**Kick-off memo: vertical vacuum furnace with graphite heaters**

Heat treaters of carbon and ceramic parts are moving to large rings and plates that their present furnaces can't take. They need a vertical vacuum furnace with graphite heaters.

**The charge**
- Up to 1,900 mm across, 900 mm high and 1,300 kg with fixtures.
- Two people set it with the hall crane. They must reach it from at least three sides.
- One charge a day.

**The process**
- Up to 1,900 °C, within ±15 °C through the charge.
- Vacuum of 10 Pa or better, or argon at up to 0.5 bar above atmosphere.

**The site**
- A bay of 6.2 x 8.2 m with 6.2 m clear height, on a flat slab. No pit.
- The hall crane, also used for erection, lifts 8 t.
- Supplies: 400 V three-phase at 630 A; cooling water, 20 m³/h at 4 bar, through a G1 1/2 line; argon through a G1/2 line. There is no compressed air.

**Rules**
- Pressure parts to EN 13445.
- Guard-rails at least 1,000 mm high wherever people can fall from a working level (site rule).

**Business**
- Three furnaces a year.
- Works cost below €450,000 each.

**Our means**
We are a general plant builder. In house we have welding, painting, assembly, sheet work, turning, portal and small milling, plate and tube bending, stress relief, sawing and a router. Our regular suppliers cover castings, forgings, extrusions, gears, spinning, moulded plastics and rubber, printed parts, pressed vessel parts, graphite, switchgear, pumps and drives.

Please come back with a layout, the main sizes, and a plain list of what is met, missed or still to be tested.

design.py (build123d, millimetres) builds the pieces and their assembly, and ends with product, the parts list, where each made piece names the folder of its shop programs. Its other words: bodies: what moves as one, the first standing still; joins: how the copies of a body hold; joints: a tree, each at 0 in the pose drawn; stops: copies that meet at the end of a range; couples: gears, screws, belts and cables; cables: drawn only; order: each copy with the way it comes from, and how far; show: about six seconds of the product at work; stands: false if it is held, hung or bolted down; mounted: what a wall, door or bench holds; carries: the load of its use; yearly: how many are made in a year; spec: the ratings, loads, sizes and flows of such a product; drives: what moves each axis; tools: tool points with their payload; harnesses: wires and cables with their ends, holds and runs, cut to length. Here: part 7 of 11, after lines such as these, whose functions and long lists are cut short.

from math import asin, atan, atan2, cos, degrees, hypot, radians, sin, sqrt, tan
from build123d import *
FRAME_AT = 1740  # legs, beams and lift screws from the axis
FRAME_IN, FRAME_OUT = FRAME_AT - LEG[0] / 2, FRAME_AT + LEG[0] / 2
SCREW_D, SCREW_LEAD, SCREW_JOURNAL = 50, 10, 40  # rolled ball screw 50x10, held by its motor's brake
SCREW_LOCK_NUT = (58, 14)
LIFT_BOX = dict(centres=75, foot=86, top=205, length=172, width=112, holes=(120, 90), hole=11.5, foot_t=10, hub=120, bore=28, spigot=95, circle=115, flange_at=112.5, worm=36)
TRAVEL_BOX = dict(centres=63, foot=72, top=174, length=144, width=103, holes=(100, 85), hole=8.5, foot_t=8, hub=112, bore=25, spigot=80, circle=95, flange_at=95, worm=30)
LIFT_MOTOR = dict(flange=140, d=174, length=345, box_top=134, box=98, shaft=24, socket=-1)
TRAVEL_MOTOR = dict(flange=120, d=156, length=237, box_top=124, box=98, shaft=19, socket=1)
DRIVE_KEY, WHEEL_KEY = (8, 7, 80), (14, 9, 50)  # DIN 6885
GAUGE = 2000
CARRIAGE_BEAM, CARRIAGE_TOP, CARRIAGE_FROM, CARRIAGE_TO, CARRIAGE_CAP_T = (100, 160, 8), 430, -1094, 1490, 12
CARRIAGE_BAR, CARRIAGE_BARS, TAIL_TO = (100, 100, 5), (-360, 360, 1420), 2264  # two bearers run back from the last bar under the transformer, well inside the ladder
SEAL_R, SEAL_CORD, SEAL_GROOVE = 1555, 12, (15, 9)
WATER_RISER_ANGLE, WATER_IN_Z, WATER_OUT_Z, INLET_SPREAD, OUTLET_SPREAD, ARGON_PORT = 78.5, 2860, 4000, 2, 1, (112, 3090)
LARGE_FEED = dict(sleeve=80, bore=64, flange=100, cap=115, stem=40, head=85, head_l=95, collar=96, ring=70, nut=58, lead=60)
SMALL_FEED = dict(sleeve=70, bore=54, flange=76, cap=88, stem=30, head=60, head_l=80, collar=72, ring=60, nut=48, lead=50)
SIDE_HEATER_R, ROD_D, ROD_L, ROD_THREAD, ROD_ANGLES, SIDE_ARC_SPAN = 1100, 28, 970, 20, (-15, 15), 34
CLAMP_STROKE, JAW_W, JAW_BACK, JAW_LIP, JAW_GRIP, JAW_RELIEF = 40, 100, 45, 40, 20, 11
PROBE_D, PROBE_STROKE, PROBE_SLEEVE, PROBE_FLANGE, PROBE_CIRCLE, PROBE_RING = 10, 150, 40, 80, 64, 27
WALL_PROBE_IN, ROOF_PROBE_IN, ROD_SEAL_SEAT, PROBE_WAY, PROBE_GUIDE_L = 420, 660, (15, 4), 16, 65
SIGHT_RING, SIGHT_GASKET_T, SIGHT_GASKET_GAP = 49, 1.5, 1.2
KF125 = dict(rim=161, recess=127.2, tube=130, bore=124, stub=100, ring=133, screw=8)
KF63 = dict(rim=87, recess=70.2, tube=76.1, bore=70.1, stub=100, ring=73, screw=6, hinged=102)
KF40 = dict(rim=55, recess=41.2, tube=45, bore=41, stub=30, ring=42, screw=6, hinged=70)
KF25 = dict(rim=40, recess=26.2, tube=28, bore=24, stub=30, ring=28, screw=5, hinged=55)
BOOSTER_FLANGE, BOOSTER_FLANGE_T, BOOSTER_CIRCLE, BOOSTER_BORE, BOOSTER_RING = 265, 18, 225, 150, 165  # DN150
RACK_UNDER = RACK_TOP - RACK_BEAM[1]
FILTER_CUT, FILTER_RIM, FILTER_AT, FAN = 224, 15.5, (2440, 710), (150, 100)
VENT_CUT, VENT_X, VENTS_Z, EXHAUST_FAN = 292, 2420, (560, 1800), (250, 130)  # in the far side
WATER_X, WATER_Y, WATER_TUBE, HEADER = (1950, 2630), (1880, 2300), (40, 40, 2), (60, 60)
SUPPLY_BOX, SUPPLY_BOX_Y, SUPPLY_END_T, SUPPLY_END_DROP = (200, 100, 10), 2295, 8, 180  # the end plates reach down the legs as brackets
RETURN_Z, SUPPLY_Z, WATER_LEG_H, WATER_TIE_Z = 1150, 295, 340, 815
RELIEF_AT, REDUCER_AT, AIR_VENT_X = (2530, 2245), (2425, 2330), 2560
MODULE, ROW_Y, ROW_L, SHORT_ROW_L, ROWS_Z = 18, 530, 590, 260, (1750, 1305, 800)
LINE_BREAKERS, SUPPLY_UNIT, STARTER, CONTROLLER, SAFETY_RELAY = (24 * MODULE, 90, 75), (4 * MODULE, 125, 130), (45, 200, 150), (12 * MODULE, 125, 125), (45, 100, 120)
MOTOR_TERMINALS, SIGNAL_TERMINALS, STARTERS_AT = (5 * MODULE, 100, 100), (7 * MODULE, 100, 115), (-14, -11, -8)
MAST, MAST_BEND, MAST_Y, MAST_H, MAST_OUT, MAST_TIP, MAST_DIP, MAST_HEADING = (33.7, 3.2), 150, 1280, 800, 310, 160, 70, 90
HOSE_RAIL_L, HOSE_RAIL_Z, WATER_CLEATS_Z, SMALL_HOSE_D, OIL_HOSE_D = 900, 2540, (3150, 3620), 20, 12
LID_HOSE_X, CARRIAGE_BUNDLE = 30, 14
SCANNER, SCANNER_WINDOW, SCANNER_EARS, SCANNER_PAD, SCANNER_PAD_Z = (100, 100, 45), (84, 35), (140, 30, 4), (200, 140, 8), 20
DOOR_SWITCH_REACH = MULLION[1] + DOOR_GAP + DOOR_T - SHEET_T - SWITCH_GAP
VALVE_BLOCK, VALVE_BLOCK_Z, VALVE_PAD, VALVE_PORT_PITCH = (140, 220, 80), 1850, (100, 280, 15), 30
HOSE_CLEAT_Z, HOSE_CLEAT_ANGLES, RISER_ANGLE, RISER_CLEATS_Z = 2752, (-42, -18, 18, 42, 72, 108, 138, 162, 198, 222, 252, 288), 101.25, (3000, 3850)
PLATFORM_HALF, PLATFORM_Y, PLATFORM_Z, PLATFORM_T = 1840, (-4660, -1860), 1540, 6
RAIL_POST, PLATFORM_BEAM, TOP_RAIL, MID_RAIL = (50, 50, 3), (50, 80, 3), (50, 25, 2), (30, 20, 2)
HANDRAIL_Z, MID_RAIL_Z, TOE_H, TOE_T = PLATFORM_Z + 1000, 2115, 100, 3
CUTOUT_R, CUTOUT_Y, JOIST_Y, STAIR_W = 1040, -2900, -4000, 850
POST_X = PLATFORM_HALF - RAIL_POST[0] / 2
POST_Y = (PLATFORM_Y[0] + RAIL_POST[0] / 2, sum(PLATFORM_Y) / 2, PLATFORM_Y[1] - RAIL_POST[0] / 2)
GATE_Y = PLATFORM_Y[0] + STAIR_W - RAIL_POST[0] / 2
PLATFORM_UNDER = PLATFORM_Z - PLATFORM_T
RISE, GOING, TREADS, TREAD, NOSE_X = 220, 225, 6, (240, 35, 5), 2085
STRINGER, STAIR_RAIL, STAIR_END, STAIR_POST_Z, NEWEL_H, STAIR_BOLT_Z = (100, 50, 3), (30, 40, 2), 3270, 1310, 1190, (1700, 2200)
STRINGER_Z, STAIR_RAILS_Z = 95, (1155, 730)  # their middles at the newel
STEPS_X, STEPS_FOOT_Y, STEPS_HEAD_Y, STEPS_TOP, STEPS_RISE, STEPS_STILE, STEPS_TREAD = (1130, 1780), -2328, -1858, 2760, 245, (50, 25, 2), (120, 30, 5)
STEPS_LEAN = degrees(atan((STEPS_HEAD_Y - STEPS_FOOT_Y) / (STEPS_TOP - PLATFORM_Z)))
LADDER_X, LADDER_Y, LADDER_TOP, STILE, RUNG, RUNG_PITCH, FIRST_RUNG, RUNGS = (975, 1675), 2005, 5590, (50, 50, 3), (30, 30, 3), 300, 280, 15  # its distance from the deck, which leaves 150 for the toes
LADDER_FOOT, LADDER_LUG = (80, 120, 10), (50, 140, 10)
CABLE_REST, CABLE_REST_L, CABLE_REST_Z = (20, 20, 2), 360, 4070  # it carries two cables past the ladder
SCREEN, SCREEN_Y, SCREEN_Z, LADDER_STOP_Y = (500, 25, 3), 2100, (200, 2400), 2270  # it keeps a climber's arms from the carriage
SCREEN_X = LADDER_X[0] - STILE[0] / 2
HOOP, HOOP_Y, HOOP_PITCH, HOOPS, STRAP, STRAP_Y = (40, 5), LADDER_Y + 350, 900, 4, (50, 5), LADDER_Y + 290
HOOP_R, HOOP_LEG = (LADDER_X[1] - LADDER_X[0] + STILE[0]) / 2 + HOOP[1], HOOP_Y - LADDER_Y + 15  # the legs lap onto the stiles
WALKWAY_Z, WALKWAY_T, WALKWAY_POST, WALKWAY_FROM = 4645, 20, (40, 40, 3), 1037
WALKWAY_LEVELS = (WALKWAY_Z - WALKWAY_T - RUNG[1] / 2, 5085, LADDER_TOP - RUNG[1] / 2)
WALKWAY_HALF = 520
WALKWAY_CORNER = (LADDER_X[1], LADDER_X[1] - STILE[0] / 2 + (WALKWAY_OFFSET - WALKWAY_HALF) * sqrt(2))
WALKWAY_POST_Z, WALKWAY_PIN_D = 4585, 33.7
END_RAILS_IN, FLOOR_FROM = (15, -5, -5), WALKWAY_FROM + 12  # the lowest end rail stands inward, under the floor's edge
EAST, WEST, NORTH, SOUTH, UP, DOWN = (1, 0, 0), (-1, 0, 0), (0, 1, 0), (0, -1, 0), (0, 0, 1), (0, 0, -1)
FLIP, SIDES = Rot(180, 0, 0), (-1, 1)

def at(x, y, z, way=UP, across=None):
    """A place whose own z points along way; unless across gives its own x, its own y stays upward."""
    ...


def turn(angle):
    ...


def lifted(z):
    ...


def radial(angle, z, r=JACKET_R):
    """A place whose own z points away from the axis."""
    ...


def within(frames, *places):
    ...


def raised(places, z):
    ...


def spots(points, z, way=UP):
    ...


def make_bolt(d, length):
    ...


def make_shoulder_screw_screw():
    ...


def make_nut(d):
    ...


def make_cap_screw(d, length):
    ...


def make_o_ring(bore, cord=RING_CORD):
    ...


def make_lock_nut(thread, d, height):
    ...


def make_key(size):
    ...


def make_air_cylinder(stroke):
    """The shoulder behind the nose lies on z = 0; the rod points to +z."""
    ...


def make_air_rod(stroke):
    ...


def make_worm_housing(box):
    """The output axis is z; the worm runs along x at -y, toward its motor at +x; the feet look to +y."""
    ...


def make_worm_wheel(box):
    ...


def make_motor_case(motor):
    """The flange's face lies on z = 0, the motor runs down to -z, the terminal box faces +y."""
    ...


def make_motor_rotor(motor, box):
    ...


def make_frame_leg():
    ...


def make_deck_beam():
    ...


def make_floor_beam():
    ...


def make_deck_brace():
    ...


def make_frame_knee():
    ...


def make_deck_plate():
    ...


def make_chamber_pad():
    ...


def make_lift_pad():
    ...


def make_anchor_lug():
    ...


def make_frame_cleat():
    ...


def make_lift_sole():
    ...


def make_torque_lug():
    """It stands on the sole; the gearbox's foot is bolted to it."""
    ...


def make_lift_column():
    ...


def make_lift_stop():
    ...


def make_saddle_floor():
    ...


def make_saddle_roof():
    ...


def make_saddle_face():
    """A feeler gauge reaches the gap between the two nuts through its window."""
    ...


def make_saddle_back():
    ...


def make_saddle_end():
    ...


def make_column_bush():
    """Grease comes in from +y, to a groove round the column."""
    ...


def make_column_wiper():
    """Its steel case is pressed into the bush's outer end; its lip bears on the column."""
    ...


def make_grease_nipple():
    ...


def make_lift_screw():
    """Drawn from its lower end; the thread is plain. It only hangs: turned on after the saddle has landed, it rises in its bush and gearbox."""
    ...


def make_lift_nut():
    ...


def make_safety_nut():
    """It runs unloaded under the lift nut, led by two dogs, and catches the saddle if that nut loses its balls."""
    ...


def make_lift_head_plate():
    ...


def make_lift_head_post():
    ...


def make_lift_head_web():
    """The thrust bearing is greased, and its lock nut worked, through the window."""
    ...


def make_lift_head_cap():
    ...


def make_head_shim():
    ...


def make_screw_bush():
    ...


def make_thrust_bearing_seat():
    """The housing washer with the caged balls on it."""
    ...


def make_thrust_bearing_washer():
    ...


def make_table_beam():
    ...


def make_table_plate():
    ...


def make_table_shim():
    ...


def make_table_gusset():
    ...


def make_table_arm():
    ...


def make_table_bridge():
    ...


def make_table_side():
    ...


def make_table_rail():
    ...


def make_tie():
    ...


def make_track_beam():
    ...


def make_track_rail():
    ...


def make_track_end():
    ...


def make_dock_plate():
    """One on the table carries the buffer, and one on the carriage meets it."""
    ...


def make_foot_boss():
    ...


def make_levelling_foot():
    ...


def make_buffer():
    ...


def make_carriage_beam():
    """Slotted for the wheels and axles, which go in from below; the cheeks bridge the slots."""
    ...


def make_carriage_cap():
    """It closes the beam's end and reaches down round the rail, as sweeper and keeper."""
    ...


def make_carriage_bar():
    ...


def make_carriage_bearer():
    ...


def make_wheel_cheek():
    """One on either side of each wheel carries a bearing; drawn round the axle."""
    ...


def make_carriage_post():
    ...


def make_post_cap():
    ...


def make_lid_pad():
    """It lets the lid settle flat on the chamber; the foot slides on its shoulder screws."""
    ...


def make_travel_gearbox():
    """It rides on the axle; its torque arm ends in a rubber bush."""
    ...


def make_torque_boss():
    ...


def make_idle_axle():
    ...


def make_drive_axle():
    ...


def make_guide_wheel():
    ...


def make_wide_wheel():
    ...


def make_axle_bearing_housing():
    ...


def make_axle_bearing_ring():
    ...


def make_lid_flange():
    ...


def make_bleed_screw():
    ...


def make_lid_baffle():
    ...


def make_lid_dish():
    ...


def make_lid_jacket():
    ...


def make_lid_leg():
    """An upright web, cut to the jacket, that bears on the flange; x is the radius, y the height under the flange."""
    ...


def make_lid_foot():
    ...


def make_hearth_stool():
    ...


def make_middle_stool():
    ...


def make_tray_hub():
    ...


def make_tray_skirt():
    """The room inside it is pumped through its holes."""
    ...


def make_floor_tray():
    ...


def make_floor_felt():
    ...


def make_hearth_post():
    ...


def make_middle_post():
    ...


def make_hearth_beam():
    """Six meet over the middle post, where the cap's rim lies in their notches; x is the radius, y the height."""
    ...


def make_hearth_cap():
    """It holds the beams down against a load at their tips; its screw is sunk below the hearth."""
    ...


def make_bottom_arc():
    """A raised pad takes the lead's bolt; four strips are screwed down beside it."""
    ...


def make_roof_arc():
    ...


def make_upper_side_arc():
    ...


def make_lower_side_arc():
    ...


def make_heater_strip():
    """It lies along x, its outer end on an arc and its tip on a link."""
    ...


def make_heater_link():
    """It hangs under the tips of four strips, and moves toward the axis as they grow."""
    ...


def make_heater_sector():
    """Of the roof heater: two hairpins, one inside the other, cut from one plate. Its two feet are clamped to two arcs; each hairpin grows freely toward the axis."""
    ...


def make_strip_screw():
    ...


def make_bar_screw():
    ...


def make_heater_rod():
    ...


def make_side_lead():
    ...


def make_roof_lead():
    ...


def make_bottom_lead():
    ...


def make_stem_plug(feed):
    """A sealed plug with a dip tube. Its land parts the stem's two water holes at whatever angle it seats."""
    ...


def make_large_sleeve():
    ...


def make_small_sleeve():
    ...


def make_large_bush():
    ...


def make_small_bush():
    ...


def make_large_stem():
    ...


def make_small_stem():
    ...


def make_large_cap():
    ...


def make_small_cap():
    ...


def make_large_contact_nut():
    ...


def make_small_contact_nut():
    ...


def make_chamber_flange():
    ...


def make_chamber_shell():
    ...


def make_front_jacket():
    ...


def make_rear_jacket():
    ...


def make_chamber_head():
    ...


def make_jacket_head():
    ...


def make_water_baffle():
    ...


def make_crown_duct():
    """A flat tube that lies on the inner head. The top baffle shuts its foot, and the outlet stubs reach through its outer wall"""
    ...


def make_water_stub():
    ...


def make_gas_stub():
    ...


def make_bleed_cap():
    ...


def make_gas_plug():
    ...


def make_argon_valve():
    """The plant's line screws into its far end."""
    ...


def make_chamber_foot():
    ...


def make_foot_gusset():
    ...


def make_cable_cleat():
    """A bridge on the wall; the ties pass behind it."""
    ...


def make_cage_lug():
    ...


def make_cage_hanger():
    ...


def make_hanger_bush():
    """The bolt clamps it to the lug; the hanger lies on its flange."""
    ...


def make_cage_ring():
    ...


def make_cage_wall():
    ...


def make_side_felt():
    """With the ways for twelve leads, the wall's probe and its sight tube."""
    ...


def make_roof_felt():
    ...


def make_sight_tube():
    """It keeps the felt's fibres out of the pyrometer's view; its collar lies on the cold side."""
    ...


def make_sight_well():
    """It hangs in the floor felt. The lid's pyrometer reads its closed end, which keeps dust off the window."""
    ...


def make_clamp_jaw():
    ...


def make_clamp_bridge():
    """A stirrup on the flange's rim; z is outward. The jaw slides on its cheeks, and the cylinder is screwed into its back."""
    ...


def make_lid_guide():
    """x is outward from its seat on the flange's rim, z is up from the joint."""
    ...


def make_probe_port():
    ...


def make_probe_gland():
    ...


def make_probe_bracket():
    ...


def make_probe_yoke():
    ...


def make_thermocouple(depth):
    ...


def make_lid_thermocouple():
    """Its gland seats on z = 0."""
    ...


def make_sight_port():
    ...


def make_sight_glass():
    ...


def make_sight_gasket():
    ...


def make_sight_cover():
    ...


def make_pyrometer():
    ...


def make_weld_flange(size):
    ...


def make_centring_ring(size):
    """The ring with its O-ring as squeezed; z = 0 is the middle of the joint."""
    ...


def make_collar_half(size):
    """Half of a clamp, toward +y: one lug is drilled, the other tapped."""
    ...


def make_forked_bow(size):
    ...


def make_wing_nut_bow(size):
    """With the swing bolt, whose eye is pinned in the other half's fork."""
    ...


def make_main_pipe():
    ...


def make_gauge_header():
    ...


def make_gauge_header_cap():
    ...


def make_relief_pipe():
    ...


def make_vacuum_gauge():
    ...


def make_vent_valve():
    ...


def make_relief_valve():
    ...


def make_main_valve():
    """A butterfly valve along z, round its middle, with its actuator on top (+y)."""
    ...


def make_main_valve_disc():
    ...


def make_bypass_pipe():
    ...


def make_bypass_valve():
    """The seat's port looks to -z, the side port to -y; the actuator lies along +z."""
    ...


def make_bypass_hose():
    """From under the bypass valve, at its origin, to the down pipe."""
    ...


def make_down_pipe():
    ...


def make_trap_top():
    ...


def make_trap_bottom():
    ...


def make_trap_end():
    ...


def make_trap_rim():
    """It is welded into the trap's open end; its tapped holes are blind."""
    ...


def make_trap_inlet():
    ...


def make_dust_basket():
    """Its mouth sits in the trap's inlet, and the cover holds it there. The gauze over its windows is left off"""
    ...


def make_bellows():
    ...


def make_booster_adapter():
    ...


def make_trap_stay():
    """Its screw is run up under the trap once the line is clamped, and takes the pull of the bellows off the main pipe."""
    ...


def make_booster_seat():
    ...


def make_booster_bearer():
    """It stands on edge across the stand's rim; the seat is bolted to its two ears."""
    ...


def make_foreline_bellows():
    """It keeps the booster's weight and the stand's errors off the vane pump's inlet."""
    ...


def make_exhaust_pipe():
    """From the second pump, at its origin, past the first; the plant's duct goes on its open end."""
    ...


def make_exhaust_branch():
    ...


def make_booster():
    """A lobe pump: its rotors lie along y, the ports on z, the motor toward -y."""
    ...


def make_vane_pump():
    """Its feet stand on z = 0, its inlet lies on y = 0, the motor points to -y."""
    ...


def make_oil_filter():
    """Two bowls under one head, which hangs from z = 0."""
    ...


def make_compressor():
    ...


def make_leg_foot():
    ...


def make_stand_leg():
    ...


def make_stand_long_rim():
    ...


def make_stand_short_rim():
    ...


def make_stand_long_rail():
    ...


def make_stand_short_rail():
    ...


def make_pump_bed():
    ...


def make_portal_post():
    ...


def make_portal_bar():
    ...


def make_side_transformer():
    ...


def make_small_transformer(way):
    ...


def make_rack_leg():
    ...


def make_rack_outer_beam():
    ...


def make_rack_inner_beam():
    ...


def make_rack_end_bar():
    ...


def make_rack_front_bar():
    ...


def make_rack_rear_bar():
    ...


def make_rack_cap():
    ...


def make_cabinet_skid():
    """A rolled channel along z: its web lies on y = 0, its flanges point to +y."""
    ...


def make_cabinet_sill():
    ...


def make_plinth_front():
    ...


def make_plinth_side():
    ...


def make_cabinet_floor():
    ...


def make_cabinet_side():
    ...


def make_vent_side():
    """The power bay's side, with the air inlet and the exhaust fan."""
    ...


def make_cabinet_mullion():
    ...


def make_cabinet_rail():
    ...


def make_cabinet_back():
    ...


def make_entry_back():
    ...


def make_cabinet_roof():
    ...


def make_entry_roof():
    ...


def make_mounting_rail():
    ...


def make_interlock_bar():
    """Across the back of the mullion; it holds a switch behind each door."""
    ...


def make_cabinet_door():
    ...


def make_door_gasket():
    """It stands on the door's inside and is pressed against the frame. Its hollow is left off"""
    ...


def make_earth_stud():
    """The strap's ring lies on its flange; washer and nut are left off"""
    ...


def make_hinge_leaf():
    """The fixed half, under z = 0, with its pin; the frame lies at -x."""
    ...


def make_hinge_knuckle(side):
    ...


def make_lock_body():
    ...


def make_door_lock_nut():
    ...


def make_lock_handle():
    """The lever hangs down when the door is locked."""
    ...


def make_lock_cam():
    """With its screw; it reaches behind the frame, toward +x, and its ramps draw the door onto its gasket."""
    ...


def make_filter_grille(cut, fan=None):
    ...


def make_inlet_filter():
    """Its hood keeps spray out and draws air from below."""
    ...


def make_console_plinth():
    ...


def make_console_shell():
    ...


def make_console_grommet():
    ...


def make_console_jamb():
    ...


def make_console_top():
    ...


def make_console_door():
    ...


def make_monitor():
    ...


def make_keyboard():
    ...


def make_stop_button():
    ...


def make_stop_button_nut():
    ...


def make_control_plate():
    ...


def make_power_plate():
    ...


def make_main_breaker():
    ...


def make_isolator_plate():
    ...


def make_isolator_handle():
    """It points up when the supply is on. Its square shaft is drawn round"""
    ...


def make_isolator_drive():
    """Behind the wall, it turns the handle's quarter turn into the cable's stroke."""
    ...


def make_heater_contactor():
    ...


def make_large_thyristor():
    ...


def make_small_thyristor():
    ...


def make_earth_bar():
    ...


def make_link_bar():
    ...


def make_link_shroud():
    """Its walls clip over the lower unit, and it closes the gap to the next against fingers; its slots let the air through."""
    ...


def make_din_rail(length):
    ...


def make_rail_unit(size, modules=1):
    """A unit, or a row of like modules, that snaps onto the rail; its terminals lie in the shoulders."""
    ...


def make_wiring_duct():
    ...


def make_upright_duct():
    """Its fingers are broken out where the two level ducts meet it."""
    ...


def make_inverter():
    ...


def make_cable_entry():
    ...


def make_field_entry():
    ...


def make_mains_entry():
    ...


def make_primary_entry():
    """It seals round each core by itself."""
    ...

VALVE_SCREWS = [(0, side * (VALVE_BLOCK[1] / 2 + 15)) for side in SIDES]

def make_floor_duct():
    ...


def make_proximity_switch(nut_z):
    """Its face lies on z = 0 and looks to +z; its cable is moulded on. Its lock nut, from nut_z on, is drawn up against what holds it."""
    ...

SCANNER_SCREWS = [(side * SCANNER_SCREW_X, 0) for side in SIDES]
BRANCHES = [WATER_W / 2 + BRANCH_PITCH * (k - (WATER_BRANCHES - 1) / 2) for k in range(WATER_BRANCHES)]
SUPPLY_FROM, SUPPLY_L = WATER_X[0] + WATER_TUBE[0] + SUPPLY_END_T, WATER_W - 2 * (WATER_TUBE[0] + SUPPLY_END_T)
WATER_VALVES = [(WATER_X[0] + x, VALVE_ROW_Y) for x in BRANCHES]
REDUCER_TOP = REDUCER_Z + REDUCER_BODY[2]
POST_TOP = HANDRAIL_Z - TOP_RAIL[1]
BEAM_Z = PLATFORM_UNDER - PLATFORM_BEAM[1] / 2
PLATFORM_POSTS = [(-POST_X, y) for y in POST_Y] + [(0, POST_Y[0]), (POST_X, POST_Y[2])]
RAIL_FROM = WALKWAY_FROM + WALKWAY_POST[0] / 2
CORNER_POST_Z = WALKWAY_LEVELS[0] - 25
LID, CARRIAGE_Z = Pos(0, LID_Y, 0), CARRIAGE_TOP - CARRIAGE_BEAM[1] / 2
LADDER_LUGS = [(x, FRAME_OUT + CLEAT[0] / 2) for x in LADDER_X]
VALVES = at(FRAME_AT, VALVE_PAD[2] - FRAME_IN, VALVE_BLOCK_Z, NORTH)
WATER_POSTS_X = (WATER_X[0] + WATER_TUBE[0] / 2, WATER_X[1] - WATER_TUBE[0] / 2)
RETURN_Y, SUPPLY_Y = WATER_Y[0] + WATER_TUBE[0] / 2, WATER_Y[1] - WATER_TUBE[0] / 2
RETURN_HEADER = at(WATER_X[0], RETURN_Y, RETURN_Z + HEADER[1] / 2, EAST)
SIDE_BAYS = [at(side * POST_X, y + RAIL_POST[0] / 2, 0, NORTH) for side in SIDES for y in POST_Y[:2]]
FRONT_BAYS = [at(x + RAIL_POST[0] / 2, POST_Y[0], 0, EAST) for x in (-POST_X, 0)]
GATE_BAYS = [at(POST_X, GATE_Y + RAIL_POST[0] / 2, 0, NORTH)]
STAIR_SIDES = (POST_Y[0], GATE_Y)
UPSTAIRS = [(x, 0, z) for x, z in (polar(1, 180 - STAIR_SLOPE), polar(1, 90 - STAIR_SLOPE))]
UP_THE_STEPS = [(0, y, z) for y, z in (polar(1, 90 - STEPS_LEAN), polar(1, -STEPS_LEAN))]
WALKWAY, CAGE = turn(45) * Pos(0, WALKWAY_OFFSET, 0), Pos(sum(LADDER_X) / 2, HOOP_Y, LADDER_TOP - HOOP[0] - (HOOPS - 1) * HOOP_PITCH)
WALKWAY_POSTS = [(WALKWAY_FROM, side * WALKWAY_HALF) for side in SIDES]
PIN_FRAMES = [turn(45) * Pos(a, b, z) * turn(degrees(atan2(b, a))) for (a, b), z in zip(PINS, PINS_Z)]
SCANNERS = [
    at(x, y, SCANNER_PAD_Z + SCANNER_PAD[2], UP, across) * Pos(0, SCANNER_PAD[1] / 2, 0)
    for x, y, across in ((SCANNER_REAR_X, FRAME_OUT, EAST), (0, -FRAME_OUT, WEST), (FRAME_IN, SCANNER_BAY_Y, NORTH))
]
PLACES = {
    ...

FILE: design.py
    "Scanner pad": within(SCANNERS, lifted(-SCANNER_PAD[2])),
    "Safety scanner": SCANNERS,
    "Scanner screw": within(SCANNERS, *spots(SCANNER_SCREWS, SCANNER_EARS[2])),
    "Cable mast": [LID * Pos(GAUGE / 2, MAST_Y, CARRIAGE_TOP) * turn(MAST_HEADING)],
    "Carriage cleat": [LID * Pos(LID_HOSE_X, CARRIAGE_BARS[1], CARRIAGE_TOP) * turn(90)],
    "Jacket cleat": [radial(angle, HOSE_CLEAT_Z) for angle in HOSE_CLEAT_ANGLES],
    "Riser cleat": [radial(RISER_ANGLE, z) * turn(90) for z in RISER_CLEATS_Z] + [radial(WATER_RISER_ANGLE, z) * turn(90) for z in WATER_CLEATS_Z],
    "Hose rail": [at(FRAME_IN, FRAME_AT, HOSE_RAIL_Z, WEST)],
    "Valve pad": [VALVES * lifted(-VALVE_PAD[2])],
    "Valve block": [VALVES],
    "Valve block screw": within([VALVES], *spots(VALVE_SCREWS, 6)),
    # water stand
    "Water post": [Pos(x, RETURN_Y, 0) for x in WATER_POSTS_X],
    "Water leg": [Pos(x, SUPPLY_Y, 0) for x in WATER_POSTS_X],
    "Water side rail": [at(x, WATER_Y[0] + WATER_TUBE[0], z, NORTH) for x in WATER_POSTS_X for z in (WATER_TUBE[1] / 2, WATER_LEG_H - WATER_TUBE[1] / 2)],
    "Water floor rail": [at(WATER_X[0] + WATER_TUBE[0], RETURN_Y, WATER_TUBE[1] / 2, EAST)],
    "Water tie rail": [at(WATER_X[0] + WATER_TUBE[0], RETURN_Y, WATER_TIE_Z, EAST)],
    "Supply header": [at(SUPPLY_FROM, SUPPLY_BOX_Y, SUPPLY_Z - SUPPLY_BOX[1] / 2, EAST)],
    "Header end": [at(x, SUPPLY_BOX_Y, SUPPLY_Z, EAST) for x in (SUPPLY_FROM - SUPPLY_END_T, SUPPLY_FROM + SUPPLY_L)],
    "Return header": [RETURN_HEADER],
    "Air vent": [Pos(AIR_VENT_X, RETURN_Y, RETURN_Z + HEADER[1])],
    "Sediment trap": [Pos(AIR_VENT_X, RETURN_Y, RETURN_Z)],
    "Water gauge": [Pos(*REDUCER_AT, SUPPLY_Z + REDUCER_TOP) * turn(-90)],
    "Water relief valve": [Pos(*RELIEF_AT, SUPPLY_Z)],
    "Water reducer": [Pos(*REDUCER_AT, SUPPLY_Z)],
    "Water valve": [Pos(*xy, SUPPLY_Z) * turn(90) for xy in WATER_VALVES],  # the levers swing across the row
    "Flow switch": [RETURN_HEADER * at(0, HEADER[1] / 2, z, NORTH, UP) for z in BRANCHES],
    # loading platform
    "Platform post": spots(PLATFORM_POSTS, 0),
    "Corner post": [Pos(POST_X, POST_Y[0], 0)],
    "Gate post": [Pos(POST_X, GATE_Y, PLATFORM_UNDER)],
    "Platform leg": [Pos(POST_X, POST_Y[1], 0)],
    "Side sill": raised(SIDE_BAYS, RAIL_POST[1] / 2),
    "Front sill": raised(FRONT_BAYS, RAIL_POST[1] / 2),
    "Platform side beam": raised(SIDE_BAYS, BEAM_Z),
    "Platform front beam": raised(FRONT_BAYS, BEAM_Z),
    "Platform rear beam": [at(side * (CUTOUT_R + PLATFORM_BEAM[0]), POST_Y[2], BEAM_Z, (side, 0, 0)) for side in SIDES],
    "Platform inner beam": [at(side * (CUTOUT_R + PLATFORM_BEAM[0] / 2), PLATFORM_Y[0] + PLATFORM_BEAM[0], BEAM_Z, NORTH) for side in SIDES],
    "Platform joist": [at(-CUTOUT_R, JOIST_Y, BEAM_Z, EAST)],
    "Platform deck": [lifted(PLATFORM_UNDER)],
    "Left handrail": [at(-POST_X, PLATFORM_Y[0], POST_TOP + TOP_RAIL[1] / 2, NORTH)],
    "Front handrail": [at(TOP_RAIL[0] - PLATFORM_HALF, POST_Y[0], POST_TOP + TOP_RAIL[1] / 2, EAST)],
    "Right handrail": [at(POST_X, GATE_Y - RAIL_POST[0] / 2, POST_TOP + TOP_RAIL[1] / 2, NORTH)],
    "Side mid rail": raised(SIDE_BAYS[:2], MID_RAIL_Z),
    "Front mid rail": raised(FRONT_BAYS, MID_RAIL_Z),
    "Right mid rail": raised(GATE_BAYS, MID_RAIL_Z),
    "Side toe board": raised(SIDE_BAYS[:2], PLATFORM_Z + TOE_H / 2),
    "Front toe board": raised(FRONT_BAYS, PLATFORM_Z + TOE_H / 2),
    "Right toe board": raised(GATE_BAYS, PLATFORM_Z + TOE_H / 2),
    "Steps stile": [at(x, STEPS_FOOT_Y, PLATFORM_Z, *UP_THE_STEPS) for x in (STEPS_X[0] + STEPS_STILE[1] / 2, STEPS_X[1] - STEPS_STILE[1] / 2)],
    "Steps tread": [at(STEPS_X[0] + STEPS_STILE[1], STEPS_FOOT_Y + k * STEPS_RISE * tan(radians(STEPS_LEAN)), PLATFORM_Z + k * STEPS_RISE, EAST) for k in range(1, 5)],
    "Steps top": [at(STEPS_X[0], -FRAME_OUT - TOP_RAIL[0] / 2, STEPS_TOP + TOP_RAIL[1] / 2, EAST)],  # it leans on the deck's beam
    # stairs
    "Stair post": [Pos(PLATFORM_HALF + RAIL_POST[0] / 2, y, STAIR_POST_Z) for y in STAIR_SIDES],
    "Stair newel": [Pos(STAIR_END - RAIL_POST[0] / 2, y, 0) for y in STAIR_SIDES],
    "Stair stringer": [at(STAIR_END - RAIL_POST[0], y, STRINGER_Z, *UPSTAIRS) for y in STAIR_SIDES],
    "Stair rail": [at(STAIR_END - RAIL_POST[0], y, z, *UPSTAIRS) for y in STAIR_SIDES for z in STAIR_RAILS_Z],
    "Stair tread": [at(NOSE_X - TREAD[0] / 2 + k * GOING, POST_Y[0] + RAIL_POST[0] / 2, PLATFORM_Z - (k + 1) * RISE, NORTH) for k in range(TREADS)],
    "Stair sleeve": [at(PLATFORM_HALF - RAIL_POST[0] + RAIL_POST[2], y, z, EAST) for y in STAIR_SIDES for z in STAIR_BOLT_Z],
    "Stair bolt": [at(PLATFORM_HALF + RAIL_POST[0], y, z, EAST) for y in STAIR_SIDES for z in STAIR_BOLT_Z],
    "Stair nut": [at(PLATFORM_HALF - RAIL_POST[0], y, z, WEST) for y in STAIR_SIDES for z in STAIR_BOLT_Z],
    # caged ladder and walkway
    "Ladder foot": [Pos(x, LADDER_Y + LADDER_FOOT[1] / 4, 0) for x in LADDER_X],
    "Ladder stile": [Pos(x, LADDER_Y, LADDER_FOOT[2]) for x in LADDER_X],
    "Ladder rung": [at(LADDER_X[0] + STILE[0] / 2, LADDER_Y, z, EAST) for z in [FIRST_RUNG + k * RUNG_PITCH for k in range(RUNGS)] + [WALKWAY_LEVELS[0]]],
    "Ladder lug": spots(LADDER_LUGS, RACK_UNDER),
    "Ladder bolt": spots(LADDER_LUGS, RACK_UNDER + LADDER_LUG[2]),
    "Cable rest": [at(LADDER_X[0], LADDER_Y - STILE[1] / 2, CABLE_REST_Z, SOUTH)],
    "Ladder screen": [Pos(SCREEN_X, SCREEN_Y, SCREEN_Z[0]) * turn(-90)],
    "Ladder hoop": [CAGE * lifted(k * HOOP_PITCH) for k in range(HOOPS)],
    "Cage strap": within([CAGE], *[Pos(side * (HOOP_R - HOOP[1] - STRAP[1] / 2), STRAP_Y - HOOP_Y, 0) * turn(90) for side in SIDES], Pos(0, sqrt((HOOP_R - HOOP[1]) ** 2 - (STRAP[0] / 2) ** 2) - STRAP[1] / 2, 0)),
    "Walkway pin": PIN_FRAMES[:1],
    "Long walkway pin": PIN_FRAMES[1:],
    "Walkway post": within([WALKWAY], *spots(WALKWAY_POSTS, WALKWAY_POST_Z)),
    "Walkway corner": [Pos(*WALKWAY_CORNER, CORNER_POST_Z)],
    "Walkway far rail": [WALKWAY * at(RAIL_FROM, WALKWAY_HALF, z, EAST) for z in WALKWAY_LEVELS],
    "Walkway near rail": [WALKWAY * at(RAIL_FROM, -WALKWAY_HALF, z, EAST) for z in WALKWAY_LEVELS],
    "Walkway end rail": [WALKWAY * at(WALKWAY_FROM + inward, WALKWAY_POST[0] / 2 - WALKWAY_HALF, z, NORTH) for inward, z in zip(END_RAILS_IN, WALKWAY_LEVELS)],
    "Walkway side rail": [at(WALKWAY_CORNER[0], WALKWAY_CORNER[1] + STILE[0] / 2, z, NORTH) for z in WALKWAY_LEVELS[::2]],
    "Walkway floor": [WALKWAY * lifted(WALKWAY_Z - WALKWAY_T)],
}

# Parts that serve in several places
USES = {
    "Bolt M10x25": ("Torque arm bolt", "Pump bolt", "Gearbox bolt", "Clamp screw", "Stay screw"),
    "Bolt M12x25": ("Bottom transformer bolt", "Transformer bolt", "Ladder bolt", "Rack bolt", "Earth bolt"),
    "Bolt M16x35": ("Sole bolt", "Bearing bolt"),
    "Bolt M16x50": ("Table bolt", "Hanger bolt", "Guide bolt"),
    "Flange bolt M16x40": ("Head bolt", "Foot bolt"),
    "Screw M5x12": ("Inverter screw", "DIN rail screw", "Desk screw", "Isolator screw", "Stop box screw", "Scanner screw"),
    "Screw M6x16": ("Valve block screw", "Switchgear screw", "Trap screw"),
    "Screw M8x30": ("Sight screw", "Filter screw", "Main clamp screw"),
    "Screw M10x55": ("Column head screw", "Lift nut screw"),
    "Water stub": ("Jacket water stub", "Lid water stub"),
    "Gas stub": ("Wall gas stub", "Lid probe stub"),
    "Left knuckle": ("Left door knuckle", "Console knuckle"),
    "Dock plate": ("Dock post", "Dock lug"),
    "Carriage cap": ("Front cap", "Tail cap"),
    "Drive key": ("Lift key", "Travel key"),
    "Levelling foot": ("Table foot", "Track foot"),
    "Buffer": ("Dock buffer", "Track buffer"),
    "Lead bolt": ("Roof lead bolt", "Side lead bolt", "Bottom lead bolt"),
    "Cable cleat": ("Ring cleat", "Riser cleat"),
    "Hose cleat": ("Jacket cleat", "Carriage cleat"),
    "Water cross rail": ("Water floor rail", "Water tie rail"),
    "Earth stud": ("Side earth stud", "Door earth stud"),
    "Door hinge": ("Cabinet hinge", "Console hinge"),
    "O-ring 60x3": ("Bottom stem seal", "Roof stem seal"),
    "Lift pad": ("Lower lift pad", "Upper lift pad"),
    "Rail tie": ("Table tie", "Track tie"),
    "Foot boss": ("Table boss", "Track boss"),
    **{f"Small {part}": (f"Bottom {part}", f"Roof {part}") for part in ("sleeve", "bush", "stem", "stem plug", "cap", "contact nut")},
    "Flange KF125": ("Main nozzle", "Main pipe flange", "Trap flange"),
    "Flange KF63": ("Bypass nozzle", "Bypass flange", "Down pipe flange", "Foreline flange"),
    "Ring KF63": ("Bypass ring", "Pump ring"),
    "Clamp KF63": ("Bypass clamp", "Pump clamp"),
    "Clamp KF63 bow": ("Bypass clamp bow", "Pump clamp bow"),
    "O-ring 165x3": ("Booster seal", "Trap seal"),
    "Bolt M12x35": ("Booster bolt", "Seat bolt"),
    "Nut M10": ("Stair nut", "Stay nut"),
}
COPIES = {name: [f"{name}-{k + 1}" for k in range(len(places))] for name, places in PLACES.items()}
for name, uses in USES.items():
    PLACES[name] = []
    for use in uses:
        COPIES[use] = [f"{name}-{len(PLACES[name]) + k + 1}" for k in range(len(PLACES[use]))]
        COPIES |= {f"{use}-{k + 1}": [copy] for k, copy in enumerate(COPIES[use])}
        PLACES[name] += PLACES[use]
    COPIES[name] = [copy for use in uses for copy in COPIES[use]]


def placed(name, piece):
    return [place * piece for place in PLACES[name]]


if __name__ == "__main__":
    assembly = Compound(children=[
        *placed("Frame leg", make_frame_leg()),  # Frame leg
        *placed("Deck beam", make_deck_beam()),  # Deck beam
        *placed("Floor beam", make_floor_beam()),  # Floor beam
        *placed("Deck brace", make_deck_brace()),  # Deck brace
        *placed("Frame knee", make_frame_knee()),  # Frame knee
        *placed("Deck plate", make_deck_plate()),  # Deck plate
        *placed("Chamber pad", make_chamber_pad()),  # Chamber pad
        *placed("Lift pad", make_lift_pad()),  # Lift pad
        *placed("Anchor lug", make_anchor_lug()),  # Anchor lug
        *placed("Frame cleat", make_frame_cleat()),  # Frame cleat
        *placed("Lift sole", make_lift_sole()),  # Lift sole
        *placed("Torque lug", make_torque_lug()),  # Torque lug
        *placed("Lift stop", make_lift_stop()),  # Lift stop
        *placed("Lift column", make_lift_column()),  # Lift column
        *placed("Column foot screw", make_cap_screw(10, 25)),  # Column foot screw
        *placed("Lift gearbox", make_worm_housing(LIFT_BOX)),  # Lift gearbox
        *placed("Lift worm wheel", make_worm_wheel(LIFT_BOX)),  # Lift worm wheel
        *placed("Lift motor", make_motor_case(LIFT_MOTOR)),  # Lift motor
        *placed("Lift rotor", make_motor_rotor(LIFT_MOTOR, LIFT_BOX)),  # Lift rotor
        *placed("Saddle floor", make_saddle_floor()),  # Saddle floor
        *placed("Saddle roof", make_saddle_roof()),  # Saddle roof
        *placed("Saddle face", make_saddle_face()),  # Saddle face
        *placed("Saddle back", make_saddle_back()),  # Saddle back
        *placed("Saddle end", make_saddle_end()),  # Saddle end
        *placed("Column bush", make_column_bush()),  # Column bush
        *placed("Column wiper", make_column_wiper()),  # Column wiper
        *placed("Grease nipple", make_grease_nipple()),  # Grease nipple
        *placed("Lift screw", make_lift_screw()),  # Lift screw
        *placed("Lift nut", make_lift_nut()),  # Lift nut
        *placed("Safety nut", make_safety_nut()),  # Safety nut
        *placed("Drive key", make_key(DRIVE_KEY)),  # Drive key
        *placed("Lift head plate", make_lift_head_plate()),  # Lift head plate
        *placed("Lift head post", make_lift_head_post()),  # Lift head post
        *placed("Lift head web", make_lift_head_web()),  # Lift head web
        *placed("Lift head cap", make_lift_head_cap()),  # Lift head cap
        *placed("Head shim", make_head_shim()),  # Head shim
        *placed("Screw bush", make_screw_bush()),  # Screw bush
        *placed("Thrust bearing seat", make_thrust_bearing_seat()),  # Thrust bearing seat
        *placed("Thrust bearing washer", make_thrust_bearing_washer()),  # Thrust bearing washer
        *placed("Screw lock nut", make_lock_nut(SCREW_JOURNAL, *SCREW_LOCK_NUT)),  # Screw lock nut
        *placed("Table beam", make_table_beam()),  # Table beam
        *placed("Table plate", make_table_plate()),  # Table plate
        *placed("Table shim", make_table_shim()),  # Table shim
        *placed("Table gusset", make_table_gusset()),  # Table gusset
        *placed("Table arm", make_table_arm()),  # Table arm
        *placed("Table bridge", make_table_bridge()),  # Table bridge
        *placed("Table side", make_table_side()),  # Table side
        *placed("Table rail", make_table_rail()),  # Table rail
        *placed("Rail tie", make_tie()),  # Rail tie
        *placed("Foot boss", make_foot_boss()),  # Foot boss
        *placed("Levelling foot", make_levelling_foot()),  # Levelling foot
        *placed("Dock plate", make_dock_plate()),  # Dock plate
        *placed("Buffer", make_buffer()),  # Buffer
        *placed("Track beam", make_track_beam()),  # Track beam
        *placed("Track rail", make_track_rail()),  # Track rail
        *placed("Track end", make_track_end()),  # Track end
        *placed("Carriage beam", make_carriage_beam()),  # Carriage beam
        *placed("Carriage cap", make_carriage_cap()),  # Carriage cap
        *placed("Carriage bar", make_carriage_bar()),  # Carriage bar
        *placed("Carriage bearer", make_carriage_bearer()),  # Carriage bearer
        *placed("Wheel cheek", make_wheel_cheek()),  # Wheel cheek
        *placed("Carriage post", make_carriage_post()),  # Carriage post
        *placed("Post cap", make_post_cap()),  # Post cap
        *placed("Torque boss", make_torque_boss()),  # Torque boss
        *placed("Idle axle", make_idle_axle()),  # Idle axle
        *placed("Drive axle", make_drive_axle()),  # Drive axle
        *placed("Guide wheel", make_guide_wheel()),  # Guide wheel
        *placed("Wide wheel", make_wide_wheel()),  # Wide wheel
        *placed("Wheel key", make_key(WHEEL_KEY)),  # Wheel key
        *placed("Axle bearing housing", make_axle_bearing_housing()),  # Axle bearing housing
        *placed("Axle bearing ring", make_axle_bearing_ring()),  # Axle bearing ring
        *placed("Travel gearbox", make_travel_gearbox()),  # Travel gearbox
        *placed("Travel worm wheel", make_worm_wheel(TRAVEL_BOX)),  # Travel worm wheel
        *placed("Travel motor", make_motor_case(TRAVEL_MOTOR)),  # Travel motor
        *placed("Travel rotor", make_motor_rotor(TRAVEL_MOTOR, TRAVEL_BOX)),  # Travel rotor
        *placed("Bottom transformer", make_small_transformer(WEST)),  # Bottom transformer
        *placed("Lid pad", make_lid_pad()),  # Lid pad
        *placed("Lid foot", make_lid_foot()),  # Lid foot
        *placed("Lid bolt", make_shoulder_screw_screw()),  # Lid bolt
        *placed("Lid leg", make_lid_leg()),  # Lid leg
        *placed("Lid flange", make_lid_flange()),  # Lid flange
        *placed("Lid seal", make_o_ring(2 * SEAL_R - SEAL_CORD, SEAL_CORD)),  # Lid seal
        *placed("Lid dish", make_lid_dish()),  # Lid dish
        *placed("Lid jacket", make_lid_jacket()),  # Lid jacket
        *placed("Lid baffle", make_lid_baffle()),  # Lid baffle
        *placed("Lid bleed screw", make_bleed_screw()),  # Lid bleed screw
        *placed("Lid thermocouple", make_lid_thermocouple()),  # Lid thermocouple
        *placed("Sight well", make_sight_well()),  # Sight well
        *placed("Tray hub", make_tray_hub()),  # Tray hub
        *placed("Tray skirt", make_tray_skirt()),  # Tray skirt
        *placed("Hearth stool", make_hearth_stool()),  # Hearth stool
        *placed("Middle stool", make_middle_stool()),  # Middle stool
        *placed("Floor tray", make_floor_tray()),  # Floor tray
        *placed("Floor felt", make_floor_felt()),  # Floor felt
        *placed("Hearth post", make_hearth_post()),  # Hearth post
        *placed("Middle post", make_middle_post()),  # Middle post
        *placed("Hearth beam", make_hearth_beam()),  # Hearth beam
        *placed("Hearth cap", make_hearth_cap()),  # Hearth cap
        *placed("Hearth screw", make_bolt(16, 90)),  # Hearth screw
        *placed("Small sleeve", make_small_sleeve()),  # Small sleeve
        *placed("Small bush", make_small_bush()),  # Small bush
        *placed("Small stem", make_small_stem()),  # Small stem
        *placed("Small stem plug", make_stem_plug(SMALL_FEED)),  # Small stem plug
        *placed("Small cap", make_small_cap()),  # Small cap
        *placed("Small contact nut", make_small_contact_nut()),  # Small contact nut
        *placed("Bottom lead", make_bottom_lead()),  # Bottom lead
        *placed("Bottom arc", make_bottom_arc()),  # Bottom arc
        *placed("Heater link", make_heater_link()),  # Heater link
        *placed("Heater strip", make_heater_strip()),  # Heater strip
        *placed("Strip screw", make_strip_screw()),  # Strip screw
        *placed("Roof arc", make_roof_arc()),  # Roof arc
        *placed("Bar screw", make_bar_screw()),  # Bar screw
        *placed("Lead bolt", make_bolt(16, 70)),  # Lead bolt
        *placed("Chamber flange", make_chamber_flange()),  # Chamber flange
        *placed("Chamber shell", make_chamber_shell()),  # Chamber shell
        *placed("Front jacket", make_front_jacket()),  # Front jacket
        *placed("Rear jacket", make_rear_jacket()),  # Rear jacket
        *placed("Chamber head", make_chamber_head()),  # Chamber head
        *placed("Jacket head", make_jacket_head()),  # Jacket head
        *placed("Water baffle", make_water_baffle()),  # Water baffle
        *placed("Crown duct", make_crown_duct()),  # Crown duct
        *placed("Water stub", make_water_stub()),  # Water stub
        *placed("Bleed cap", make_bleed_cap()),  # Bleed cap
        *placed("Gas stub", make_gas_stub()),  # Gas stub
        *placed("Gas plug", make_gas_plug()),  # Gas plug
        *placed("Argon valve", make_argon_valve()),  # Argon valve
        *placed("Chamber foot", make_chamber_foot()),  # Chamber foot
        *placed("Foot gusset", make_foot_gusset()),  # Foot gusset
        *placed("Cable cleat", make_cable_cleat()),  # Cable cleat
        *placed("Cage lug", make_cage_lug()),  # Cage lug
        *placed("Cage ring", make_cage_ring()),  # Cage ring
        *placed("Cage wall", make_cage_wall()),  # Cage wall
        *placed("Cage hanger", make_cage_hanger()),  # Cage hanger
        *placed("Hanger bush", make_hanger_bush()),  # Hanger bush
        *placed("Side felt", make_side_felt()),  # Side felt
        *placed("Roof felt", make_roof_felt()),  # Roof felt
        *placed("Sight tube", make_sight_tube()),  # Sight tube
        *placed("Side sleeve", make_large_sleeve()),  # Side sleeve
        *placed("Side bush", make_large_bush()),  # Side bush
        *placed("Side stem", make_large_stem()),  # Side stem
        *placed("Side stem plug", make_stem_plug(LARGE_FEED)),  # Side stem plug
        *placed("Side stem seal", make_o_ring(LARGE_FEED["ring"])),  # Side stem seal
        *placed("Side cap", make_large_cap()),  # Side cap
        *placed("Side contact nut", make_large_contact_nut()),  # Side contact nut
        *placed("Side lead", make_side_lead()),  # Side lead
        *placed("Upper side arc", make_upper_side_arc()),  # Upper side arc
        *placed("Lower side arc", make_lower_side_arc()),  # Lower side arc
        *placed("Heater rod", make_heater_rod()),  # Heater rod
        *placed("Rod nut", make_nut(ROD_THREAD)),  # Rod nut
        *placed("Roof lead", make_roof_lead()),  # Roof lead
        *placed("Heater sector", make_heater_sector()),  # Heater sector
        *placed("Clamp jaw", make_clamp_jaw()),  # Clamp jaw
        *placed("Clamp bridge", make_clamp_bridge()),  # Clamp bridge
        *placed("Clamp cylinder", make_air_cylinder(CLAMP_STROKE)),  # Clamp cylinder
        *placed("Clamp rod", make_air_rod(CLAMP_STROKE)),  # Clamp rod
        *placed("Lid guide", make_lid_guide()),  # Lid guide
        *placed("Probe port", make_probe_port()),  # Probe port
        *placed("Probe seal", make_o_ring(PROBE_RING)),  # Probe seal
        *placed("Probe gland", make_probe_gland()),  # Probe gland
        *placed("Gland screw", make_cap_screw(6, 25)),  # Gland screw
        *placed("Rod seal", make_o_ring(PROBE_D)),  # Rod seal
        *placed("Probe bracket", make_probe_bracket()),  # Probe bracket
        *placed("Bracket screw", make_cap_screw(5, 30)),  # Bracket screw
        *placed("Probe cylinder", make_air_cylinder(PROBE_STROKE)),  # Probe cylinder
        *placed("Probe rod", make_air_rod(PROBE_STROKE)),  # Probe rod
        *placed("Probe yoke", make_probe_yoke()),  # Probe yoke
        *placed("Wall thermocouple", make_thermocouple(WALL_PROBE_IN)),  # Wall thermocouple
        *placed("Roof thermocouple", make_thermocouple(ROOF_PROBE_IN)),  # Roof thermocouple
        *placed("Sight port", make_sight_port()),  # Sight port
        *placed("Sight seal", make_o_ring(SIGHT_RING)),  # Sight seal
        *placed("Sight glass", make_sight_glass()),  # Sight glass
        *placed("Sight gasket", make_sight_gasket()),  # Sight gasket
        *placed("Sight cover", make_sight_cover()),  # Sight cover
        *placed("Pyrometer", make_pyrometer()),  # Pyrometer
        *placed("Flange KF125", make_weld_flange(KF125)),  # Flange KF125
        *placed("Main pipe", make_main_pipe()),  # Main pipe
        *placed("Gauge header", make_gauge_header()),  # Gauge header
        *placed("Gauge header cap", make_gauge_header_cap()),  # Gauge header cap
        *placed("Relief pipe", make_relief_pipe()),  # Relief pipe
        *placed("Branch flange", make_weld_flange(KF25)),  # Branch flange
        *placed("Branch ring", make_centring_ring(KF25)),  # Branch ring
        *placed("Branch clamp", make_forked_bow(KF25)),  # Branch clamp
        *placed("Branch clamp bow", make_wing_nut_bow(KF25)),  # Branch clamp bow
        *placed("Vacuum gauge", make_vacuum_gauge()),  # Vacuum gauge
        *placed("Vent valve", make_vent_valve()),  # Vent valve
        *placed("Relief valve", make_relief_valve()),  # Relief valve
        *placed("Main ring", make_centring_ring(KF125)),  # Main ring
        *placed("Dust basket", make_dust_basket()),  # Dust basket
        *placed("Main clamp", make_collar_half(KF125)),  # Main clamp
        *placed("Main valve", make_main_valve()),  # Main valve
        *placed("Main valve disc", make_main_valve_disc()),  # Main valve disc
        *placed("Trap inlet", make_trap_inlet()),  # Trap inlet
        *placed("Trap top", make_trap_top()),  # Trap top
        *placed("Trap bottom", make_trap_bottom()),  # Trap bottom
        *placed("Trap end", make_trap_end()),  # Trap end
        *placed("Trap rim", make_trap_rim()),  # Trap rim
        *placed("Bellows", make_bellows()),  # Bellows
        *placed("Booster adapter", make_booster_adapter()),  # Booster adapter
        *placed("Trap stay", make_trap_stay()),  # Trap stay
        *placed("Flange KF63", make_weld_flange(KF63)),  # Flange KF63
        *placed("Bypass pipe", make_bypass_pipe()),  # Bypass pipe
        *placed("Bypass valve", make_bypass_valve()),  # Bypass valve
        *placed("Bypass hose", make_bypass_hose()),  # Bypass hose
        *placed("Down pipe", make_down_pipe()),  # Down pipe
        *placed("Ring KF63", make_centring_ring(KF63)),  # Ring KF63
        *placed("Clamp KF63", make_forked_bow(KF63)),  # Clamp KF63
        *placed("Clamp KF63 bow", make_wing_nut_bow(KF63)),  # Clamp KF63 bow
        *placed("Stand foot", make_leg_foot()),  # Stand foot
        *placed("Stand leg", make_stand_leg()),  # Stand leg
        *placed("Stand long rim", make_stand_long_rim()),  # Stand long rim
        *placed("Stand short rim", make_stand_short_rim()),  # Stand short rim
        *placed("Stand long rail", make_stand_long_rail()),  # Stand long rail
        *placed("Stand short rail", make_stand_short_rail()),  # Stand short rail
        *placed("Pump bed", make_pump_bed()),  # Pump bed
        *placed("Portal post", make_portal_post()),  # Portal post
        *placed("Portal bar", make_portal_bar()),  # Portal bar
        *placed("Vane pump", make_vane_pump()),  # Vane pump
        *placed("Oil filter", make_oil_filter()),  # Oil filter
        *placed("Booster seat", make_booster_seat()),  # Booster seat
        *placed("Foreline bellows", make_foreline_bellows()),  # Foreline bellows
        *placed("Booster bearer", make_booster_bearer()),  # Booster bearer
        *placed("Booster", make_booster()),  # Booster
        *placed("O-ring 165x3", make_o_ring(BOOSTER_RING)),  # O-ring 165x3
        *placed("Exhaust pipe", make_exhaust_pipe()),  # Exhaust pipe
        *placed("Exhaust branch", make_exhaust_branch()),  # Exhaust branch
        *placed("Exhaust flange", make_weld_flange(KF40)),  # Exhaust flange
        *placed("Exhaust ring", make_centring_ring(KF40)),  # Exhaust ring
        *placed("Exhaust clamp", make_forked_bow(KF40)),  # Exhaust clamp
        *placed("Exhaust clamp bow", make_wing_nut_bow(KF40)),  # Exhaust clamp bow
        *placed("Compressor", make_compressor()),  # Compressor
        *placed("Rack foot", make_leg_foot()),  # Rack foot
        *placed("Rack leg", make_rack_leg()),  # Rack leg
        *placed("Rack outer beam", make_rack_outer_beam()),  # Rack outer beam
        *placed("Rack inner beam", make_rack_inner_beam()),  # Rack inner beam
        *placed("Rack cap", make_rack_cap()),  # Rack cap
        *placed("Rack end bar", make_rack_end_bar()),  # Rack end bar
        *placed("Rack front bar", make_rack_front_bar()),  # Rack front bar
        *placed("Rack rear bar", make_rack_rear_bar()),  # Rack rear bar
        *placed("Side transformer", make_side_transformer()),  # Side transformer
        *placed("Roof transformer", make_small_transformer(UP)),  # Roof transformer
        *placed("Cabinet skid", make_cabinet_skid()),  # Cabinet skid
        *placed("Cabinet sill", make_cabinet_sill()),  # Cabinet sill
        *placed("Plinth front", make_plinth_front()),  # Plinth front
        *placed("Plinth side", make_plinth_side()),  # Plinth side
        *placed("Cabinet floor", make_cabinet_floor()),  # Cabinet floor
        *placed("Cabinet side", make_cabinet_side()),  # Cabinet side
        *placed("Vent side", make_vent_side()),  # Vent side
        *placed("Cabinet mullion", make_cabinet_mullion()),  # Cabinet mullion
        *placed("Cabinet rail", make_cabinet_rail()),  # Cabinet rail
        *placed("Entry back", make_entry_back()),  # Entry back
        *placed("Cabinet back", make_cabinet_back()),  # Cabinet back
        *placed("Cabinet roof", make_cabinet_roof()),  # Cabinet roof
        *placed("Entry roof", make_entry_roof()),  # Entry roof
        *placed("Mounting rail", make_mounting_rail()),  # Mounting rail
        *placed("Control plate", make_control_plate()),  # Control plate
        *placed("Power plate", make_power_plate()),  # Power plate
        *placed("Inverter", make_inverter()),  # Inverter
        *placed("Main breaker", make_main_breaker()),  # Main breaker
        *placed("Heater contactor", make_heater_contactor()),  # Heater contactor
        *placed("Large thyristor", make_large_thyristor()),  # Large thyristor
        *placed("Small thyristor", make_small_thyristor()),  # Small thyristor
        *placed("Earth bar", make_earth_bar()),  # Earth bar
        *placed("Link bar", make_link_bar()),  # Link bar
        *placed("Link shroud", make_link_shroud()),  # Link shroud
        *placed("Isolator plate", make_isolator_plate()),  # Isolator plate
        *placed("Isolator handle", make_isolator_handle()),  # Isolator handle
        *placed("Isolator drive", make_isolator_drive()),  # Isolator drive
        *placed("DIN rail", make_din_rail(ROW_L)),  # DIN rail
        *placed("Short DIN rail", make_din_rail(SHORT_ROW_L)),  # Short DIN rail
        *placed("Supply unit", make_rail_unit(SUPPLY_UNIT)),  # Supply unit
        *placed("Line breakers", make_rail_unit(LINE_BREAKERS, 8)),  # Line breakers
        *placed("Motor starter", make_rail_unit(STARTER)),  # Motor starter
        *placed("Controller", make_rail_unit(CONTROLLER, 4)),  # Controller
        *placed("Safety relay", make_rail_unit(SAFETY_RELAY)),  # Safety relay
        *placed("Temperature limiter", make_rail_unit(SAFETY_RELAY)),  # Temperature limiter
        *placed("Motor terminals", make_rail_unit(MOTOR_TERMINALS, 16)),  # Motor terminals
        *placed("Signal terminals", make_rail_unit(SIGNAL_TERMINALS, 10)),  # Signal terminals
        *placed("Wiring duct", make_wiring_duct()),  # Wiring duct
        *placed("Upright duct", make_upright_duct()),  # Upright duct
        *placed("Cable entry", make_cable_entry()),  # Cable entry
        *placed("Field entry", make_field_entry()),  # Field entry
        *placed("Mains entry", make_mains_entry()),  # Mains entry
        *placed("Primary entry", make_primary_entry()),  # Primary entry
        *placed("Filter fan", make_filter_grille(FILTER_CUT, FAN)),  # Filter fan
        *placed("Inlet filter", make_inlet_filter()),  # Inlet filter
        *placed("Exhaust fan", make_filter_grille(VENT_CUT, EXHAUST_FAN)),  # Exhaust fan
        *placed("Interlock bar", make_interlock_bar()),  # Interlock bar
        *placed("Door switch", make_proximity_switch(-DOOR_SWITCH_REACH)),  # Door switch
        *placed("Cabinet door", make_cabinet_door()),  # Cabinet door
        *placed("Door gasket", make_door_gasket()),  # Door gasket
        *placed("Earth stud", make_earth_stud()),  # Earth stud
        *placed("Door hinge", make_hinge_leaf()),  # Door hinge
        *placed("Left knuckle", make_hinge_knuckle(1)),  # Left knuckle
        *placed("Right knuckle", make_hinge_knuckle(-1)),  # Right knuckle
        *placed("Lock body", make_lock_body()),  # Lock body
        *placed("Lock handle", make_lock_handle()),  # Lock handle
        *placed("Door lock nut", make_door_lock_nut()),  # Door lock nut
        *placed("Lock cam", make_lock_cam()),  # Lock cam
        *placed("Console plinth", make_console_plinth()),  # Console plinth
        *placed("Console shell", make_console_shell()),  # Console shell
        *placed("Console jamb", make_console_jamb()),  # Console jamb
        *placed("Console top", make_console_top()),  # Console top
        *placed("Console door", make_console_door()),  # Console door
        *placed("Console grommet", make_console_grommet()),  # Console grommet
        *placed("Monitor", make_monitor()),  # Monitor
        *placed("Keyboard", make_keyboard()),  # Keyboard
        *placed("Stop button", make_stop_button()),  # Stop button
        *placed("Stop button nut", make_stop_button_nut()),  # Stop button nut
        *placed("Floor duct", make_floor_duct()),  # Floor duct
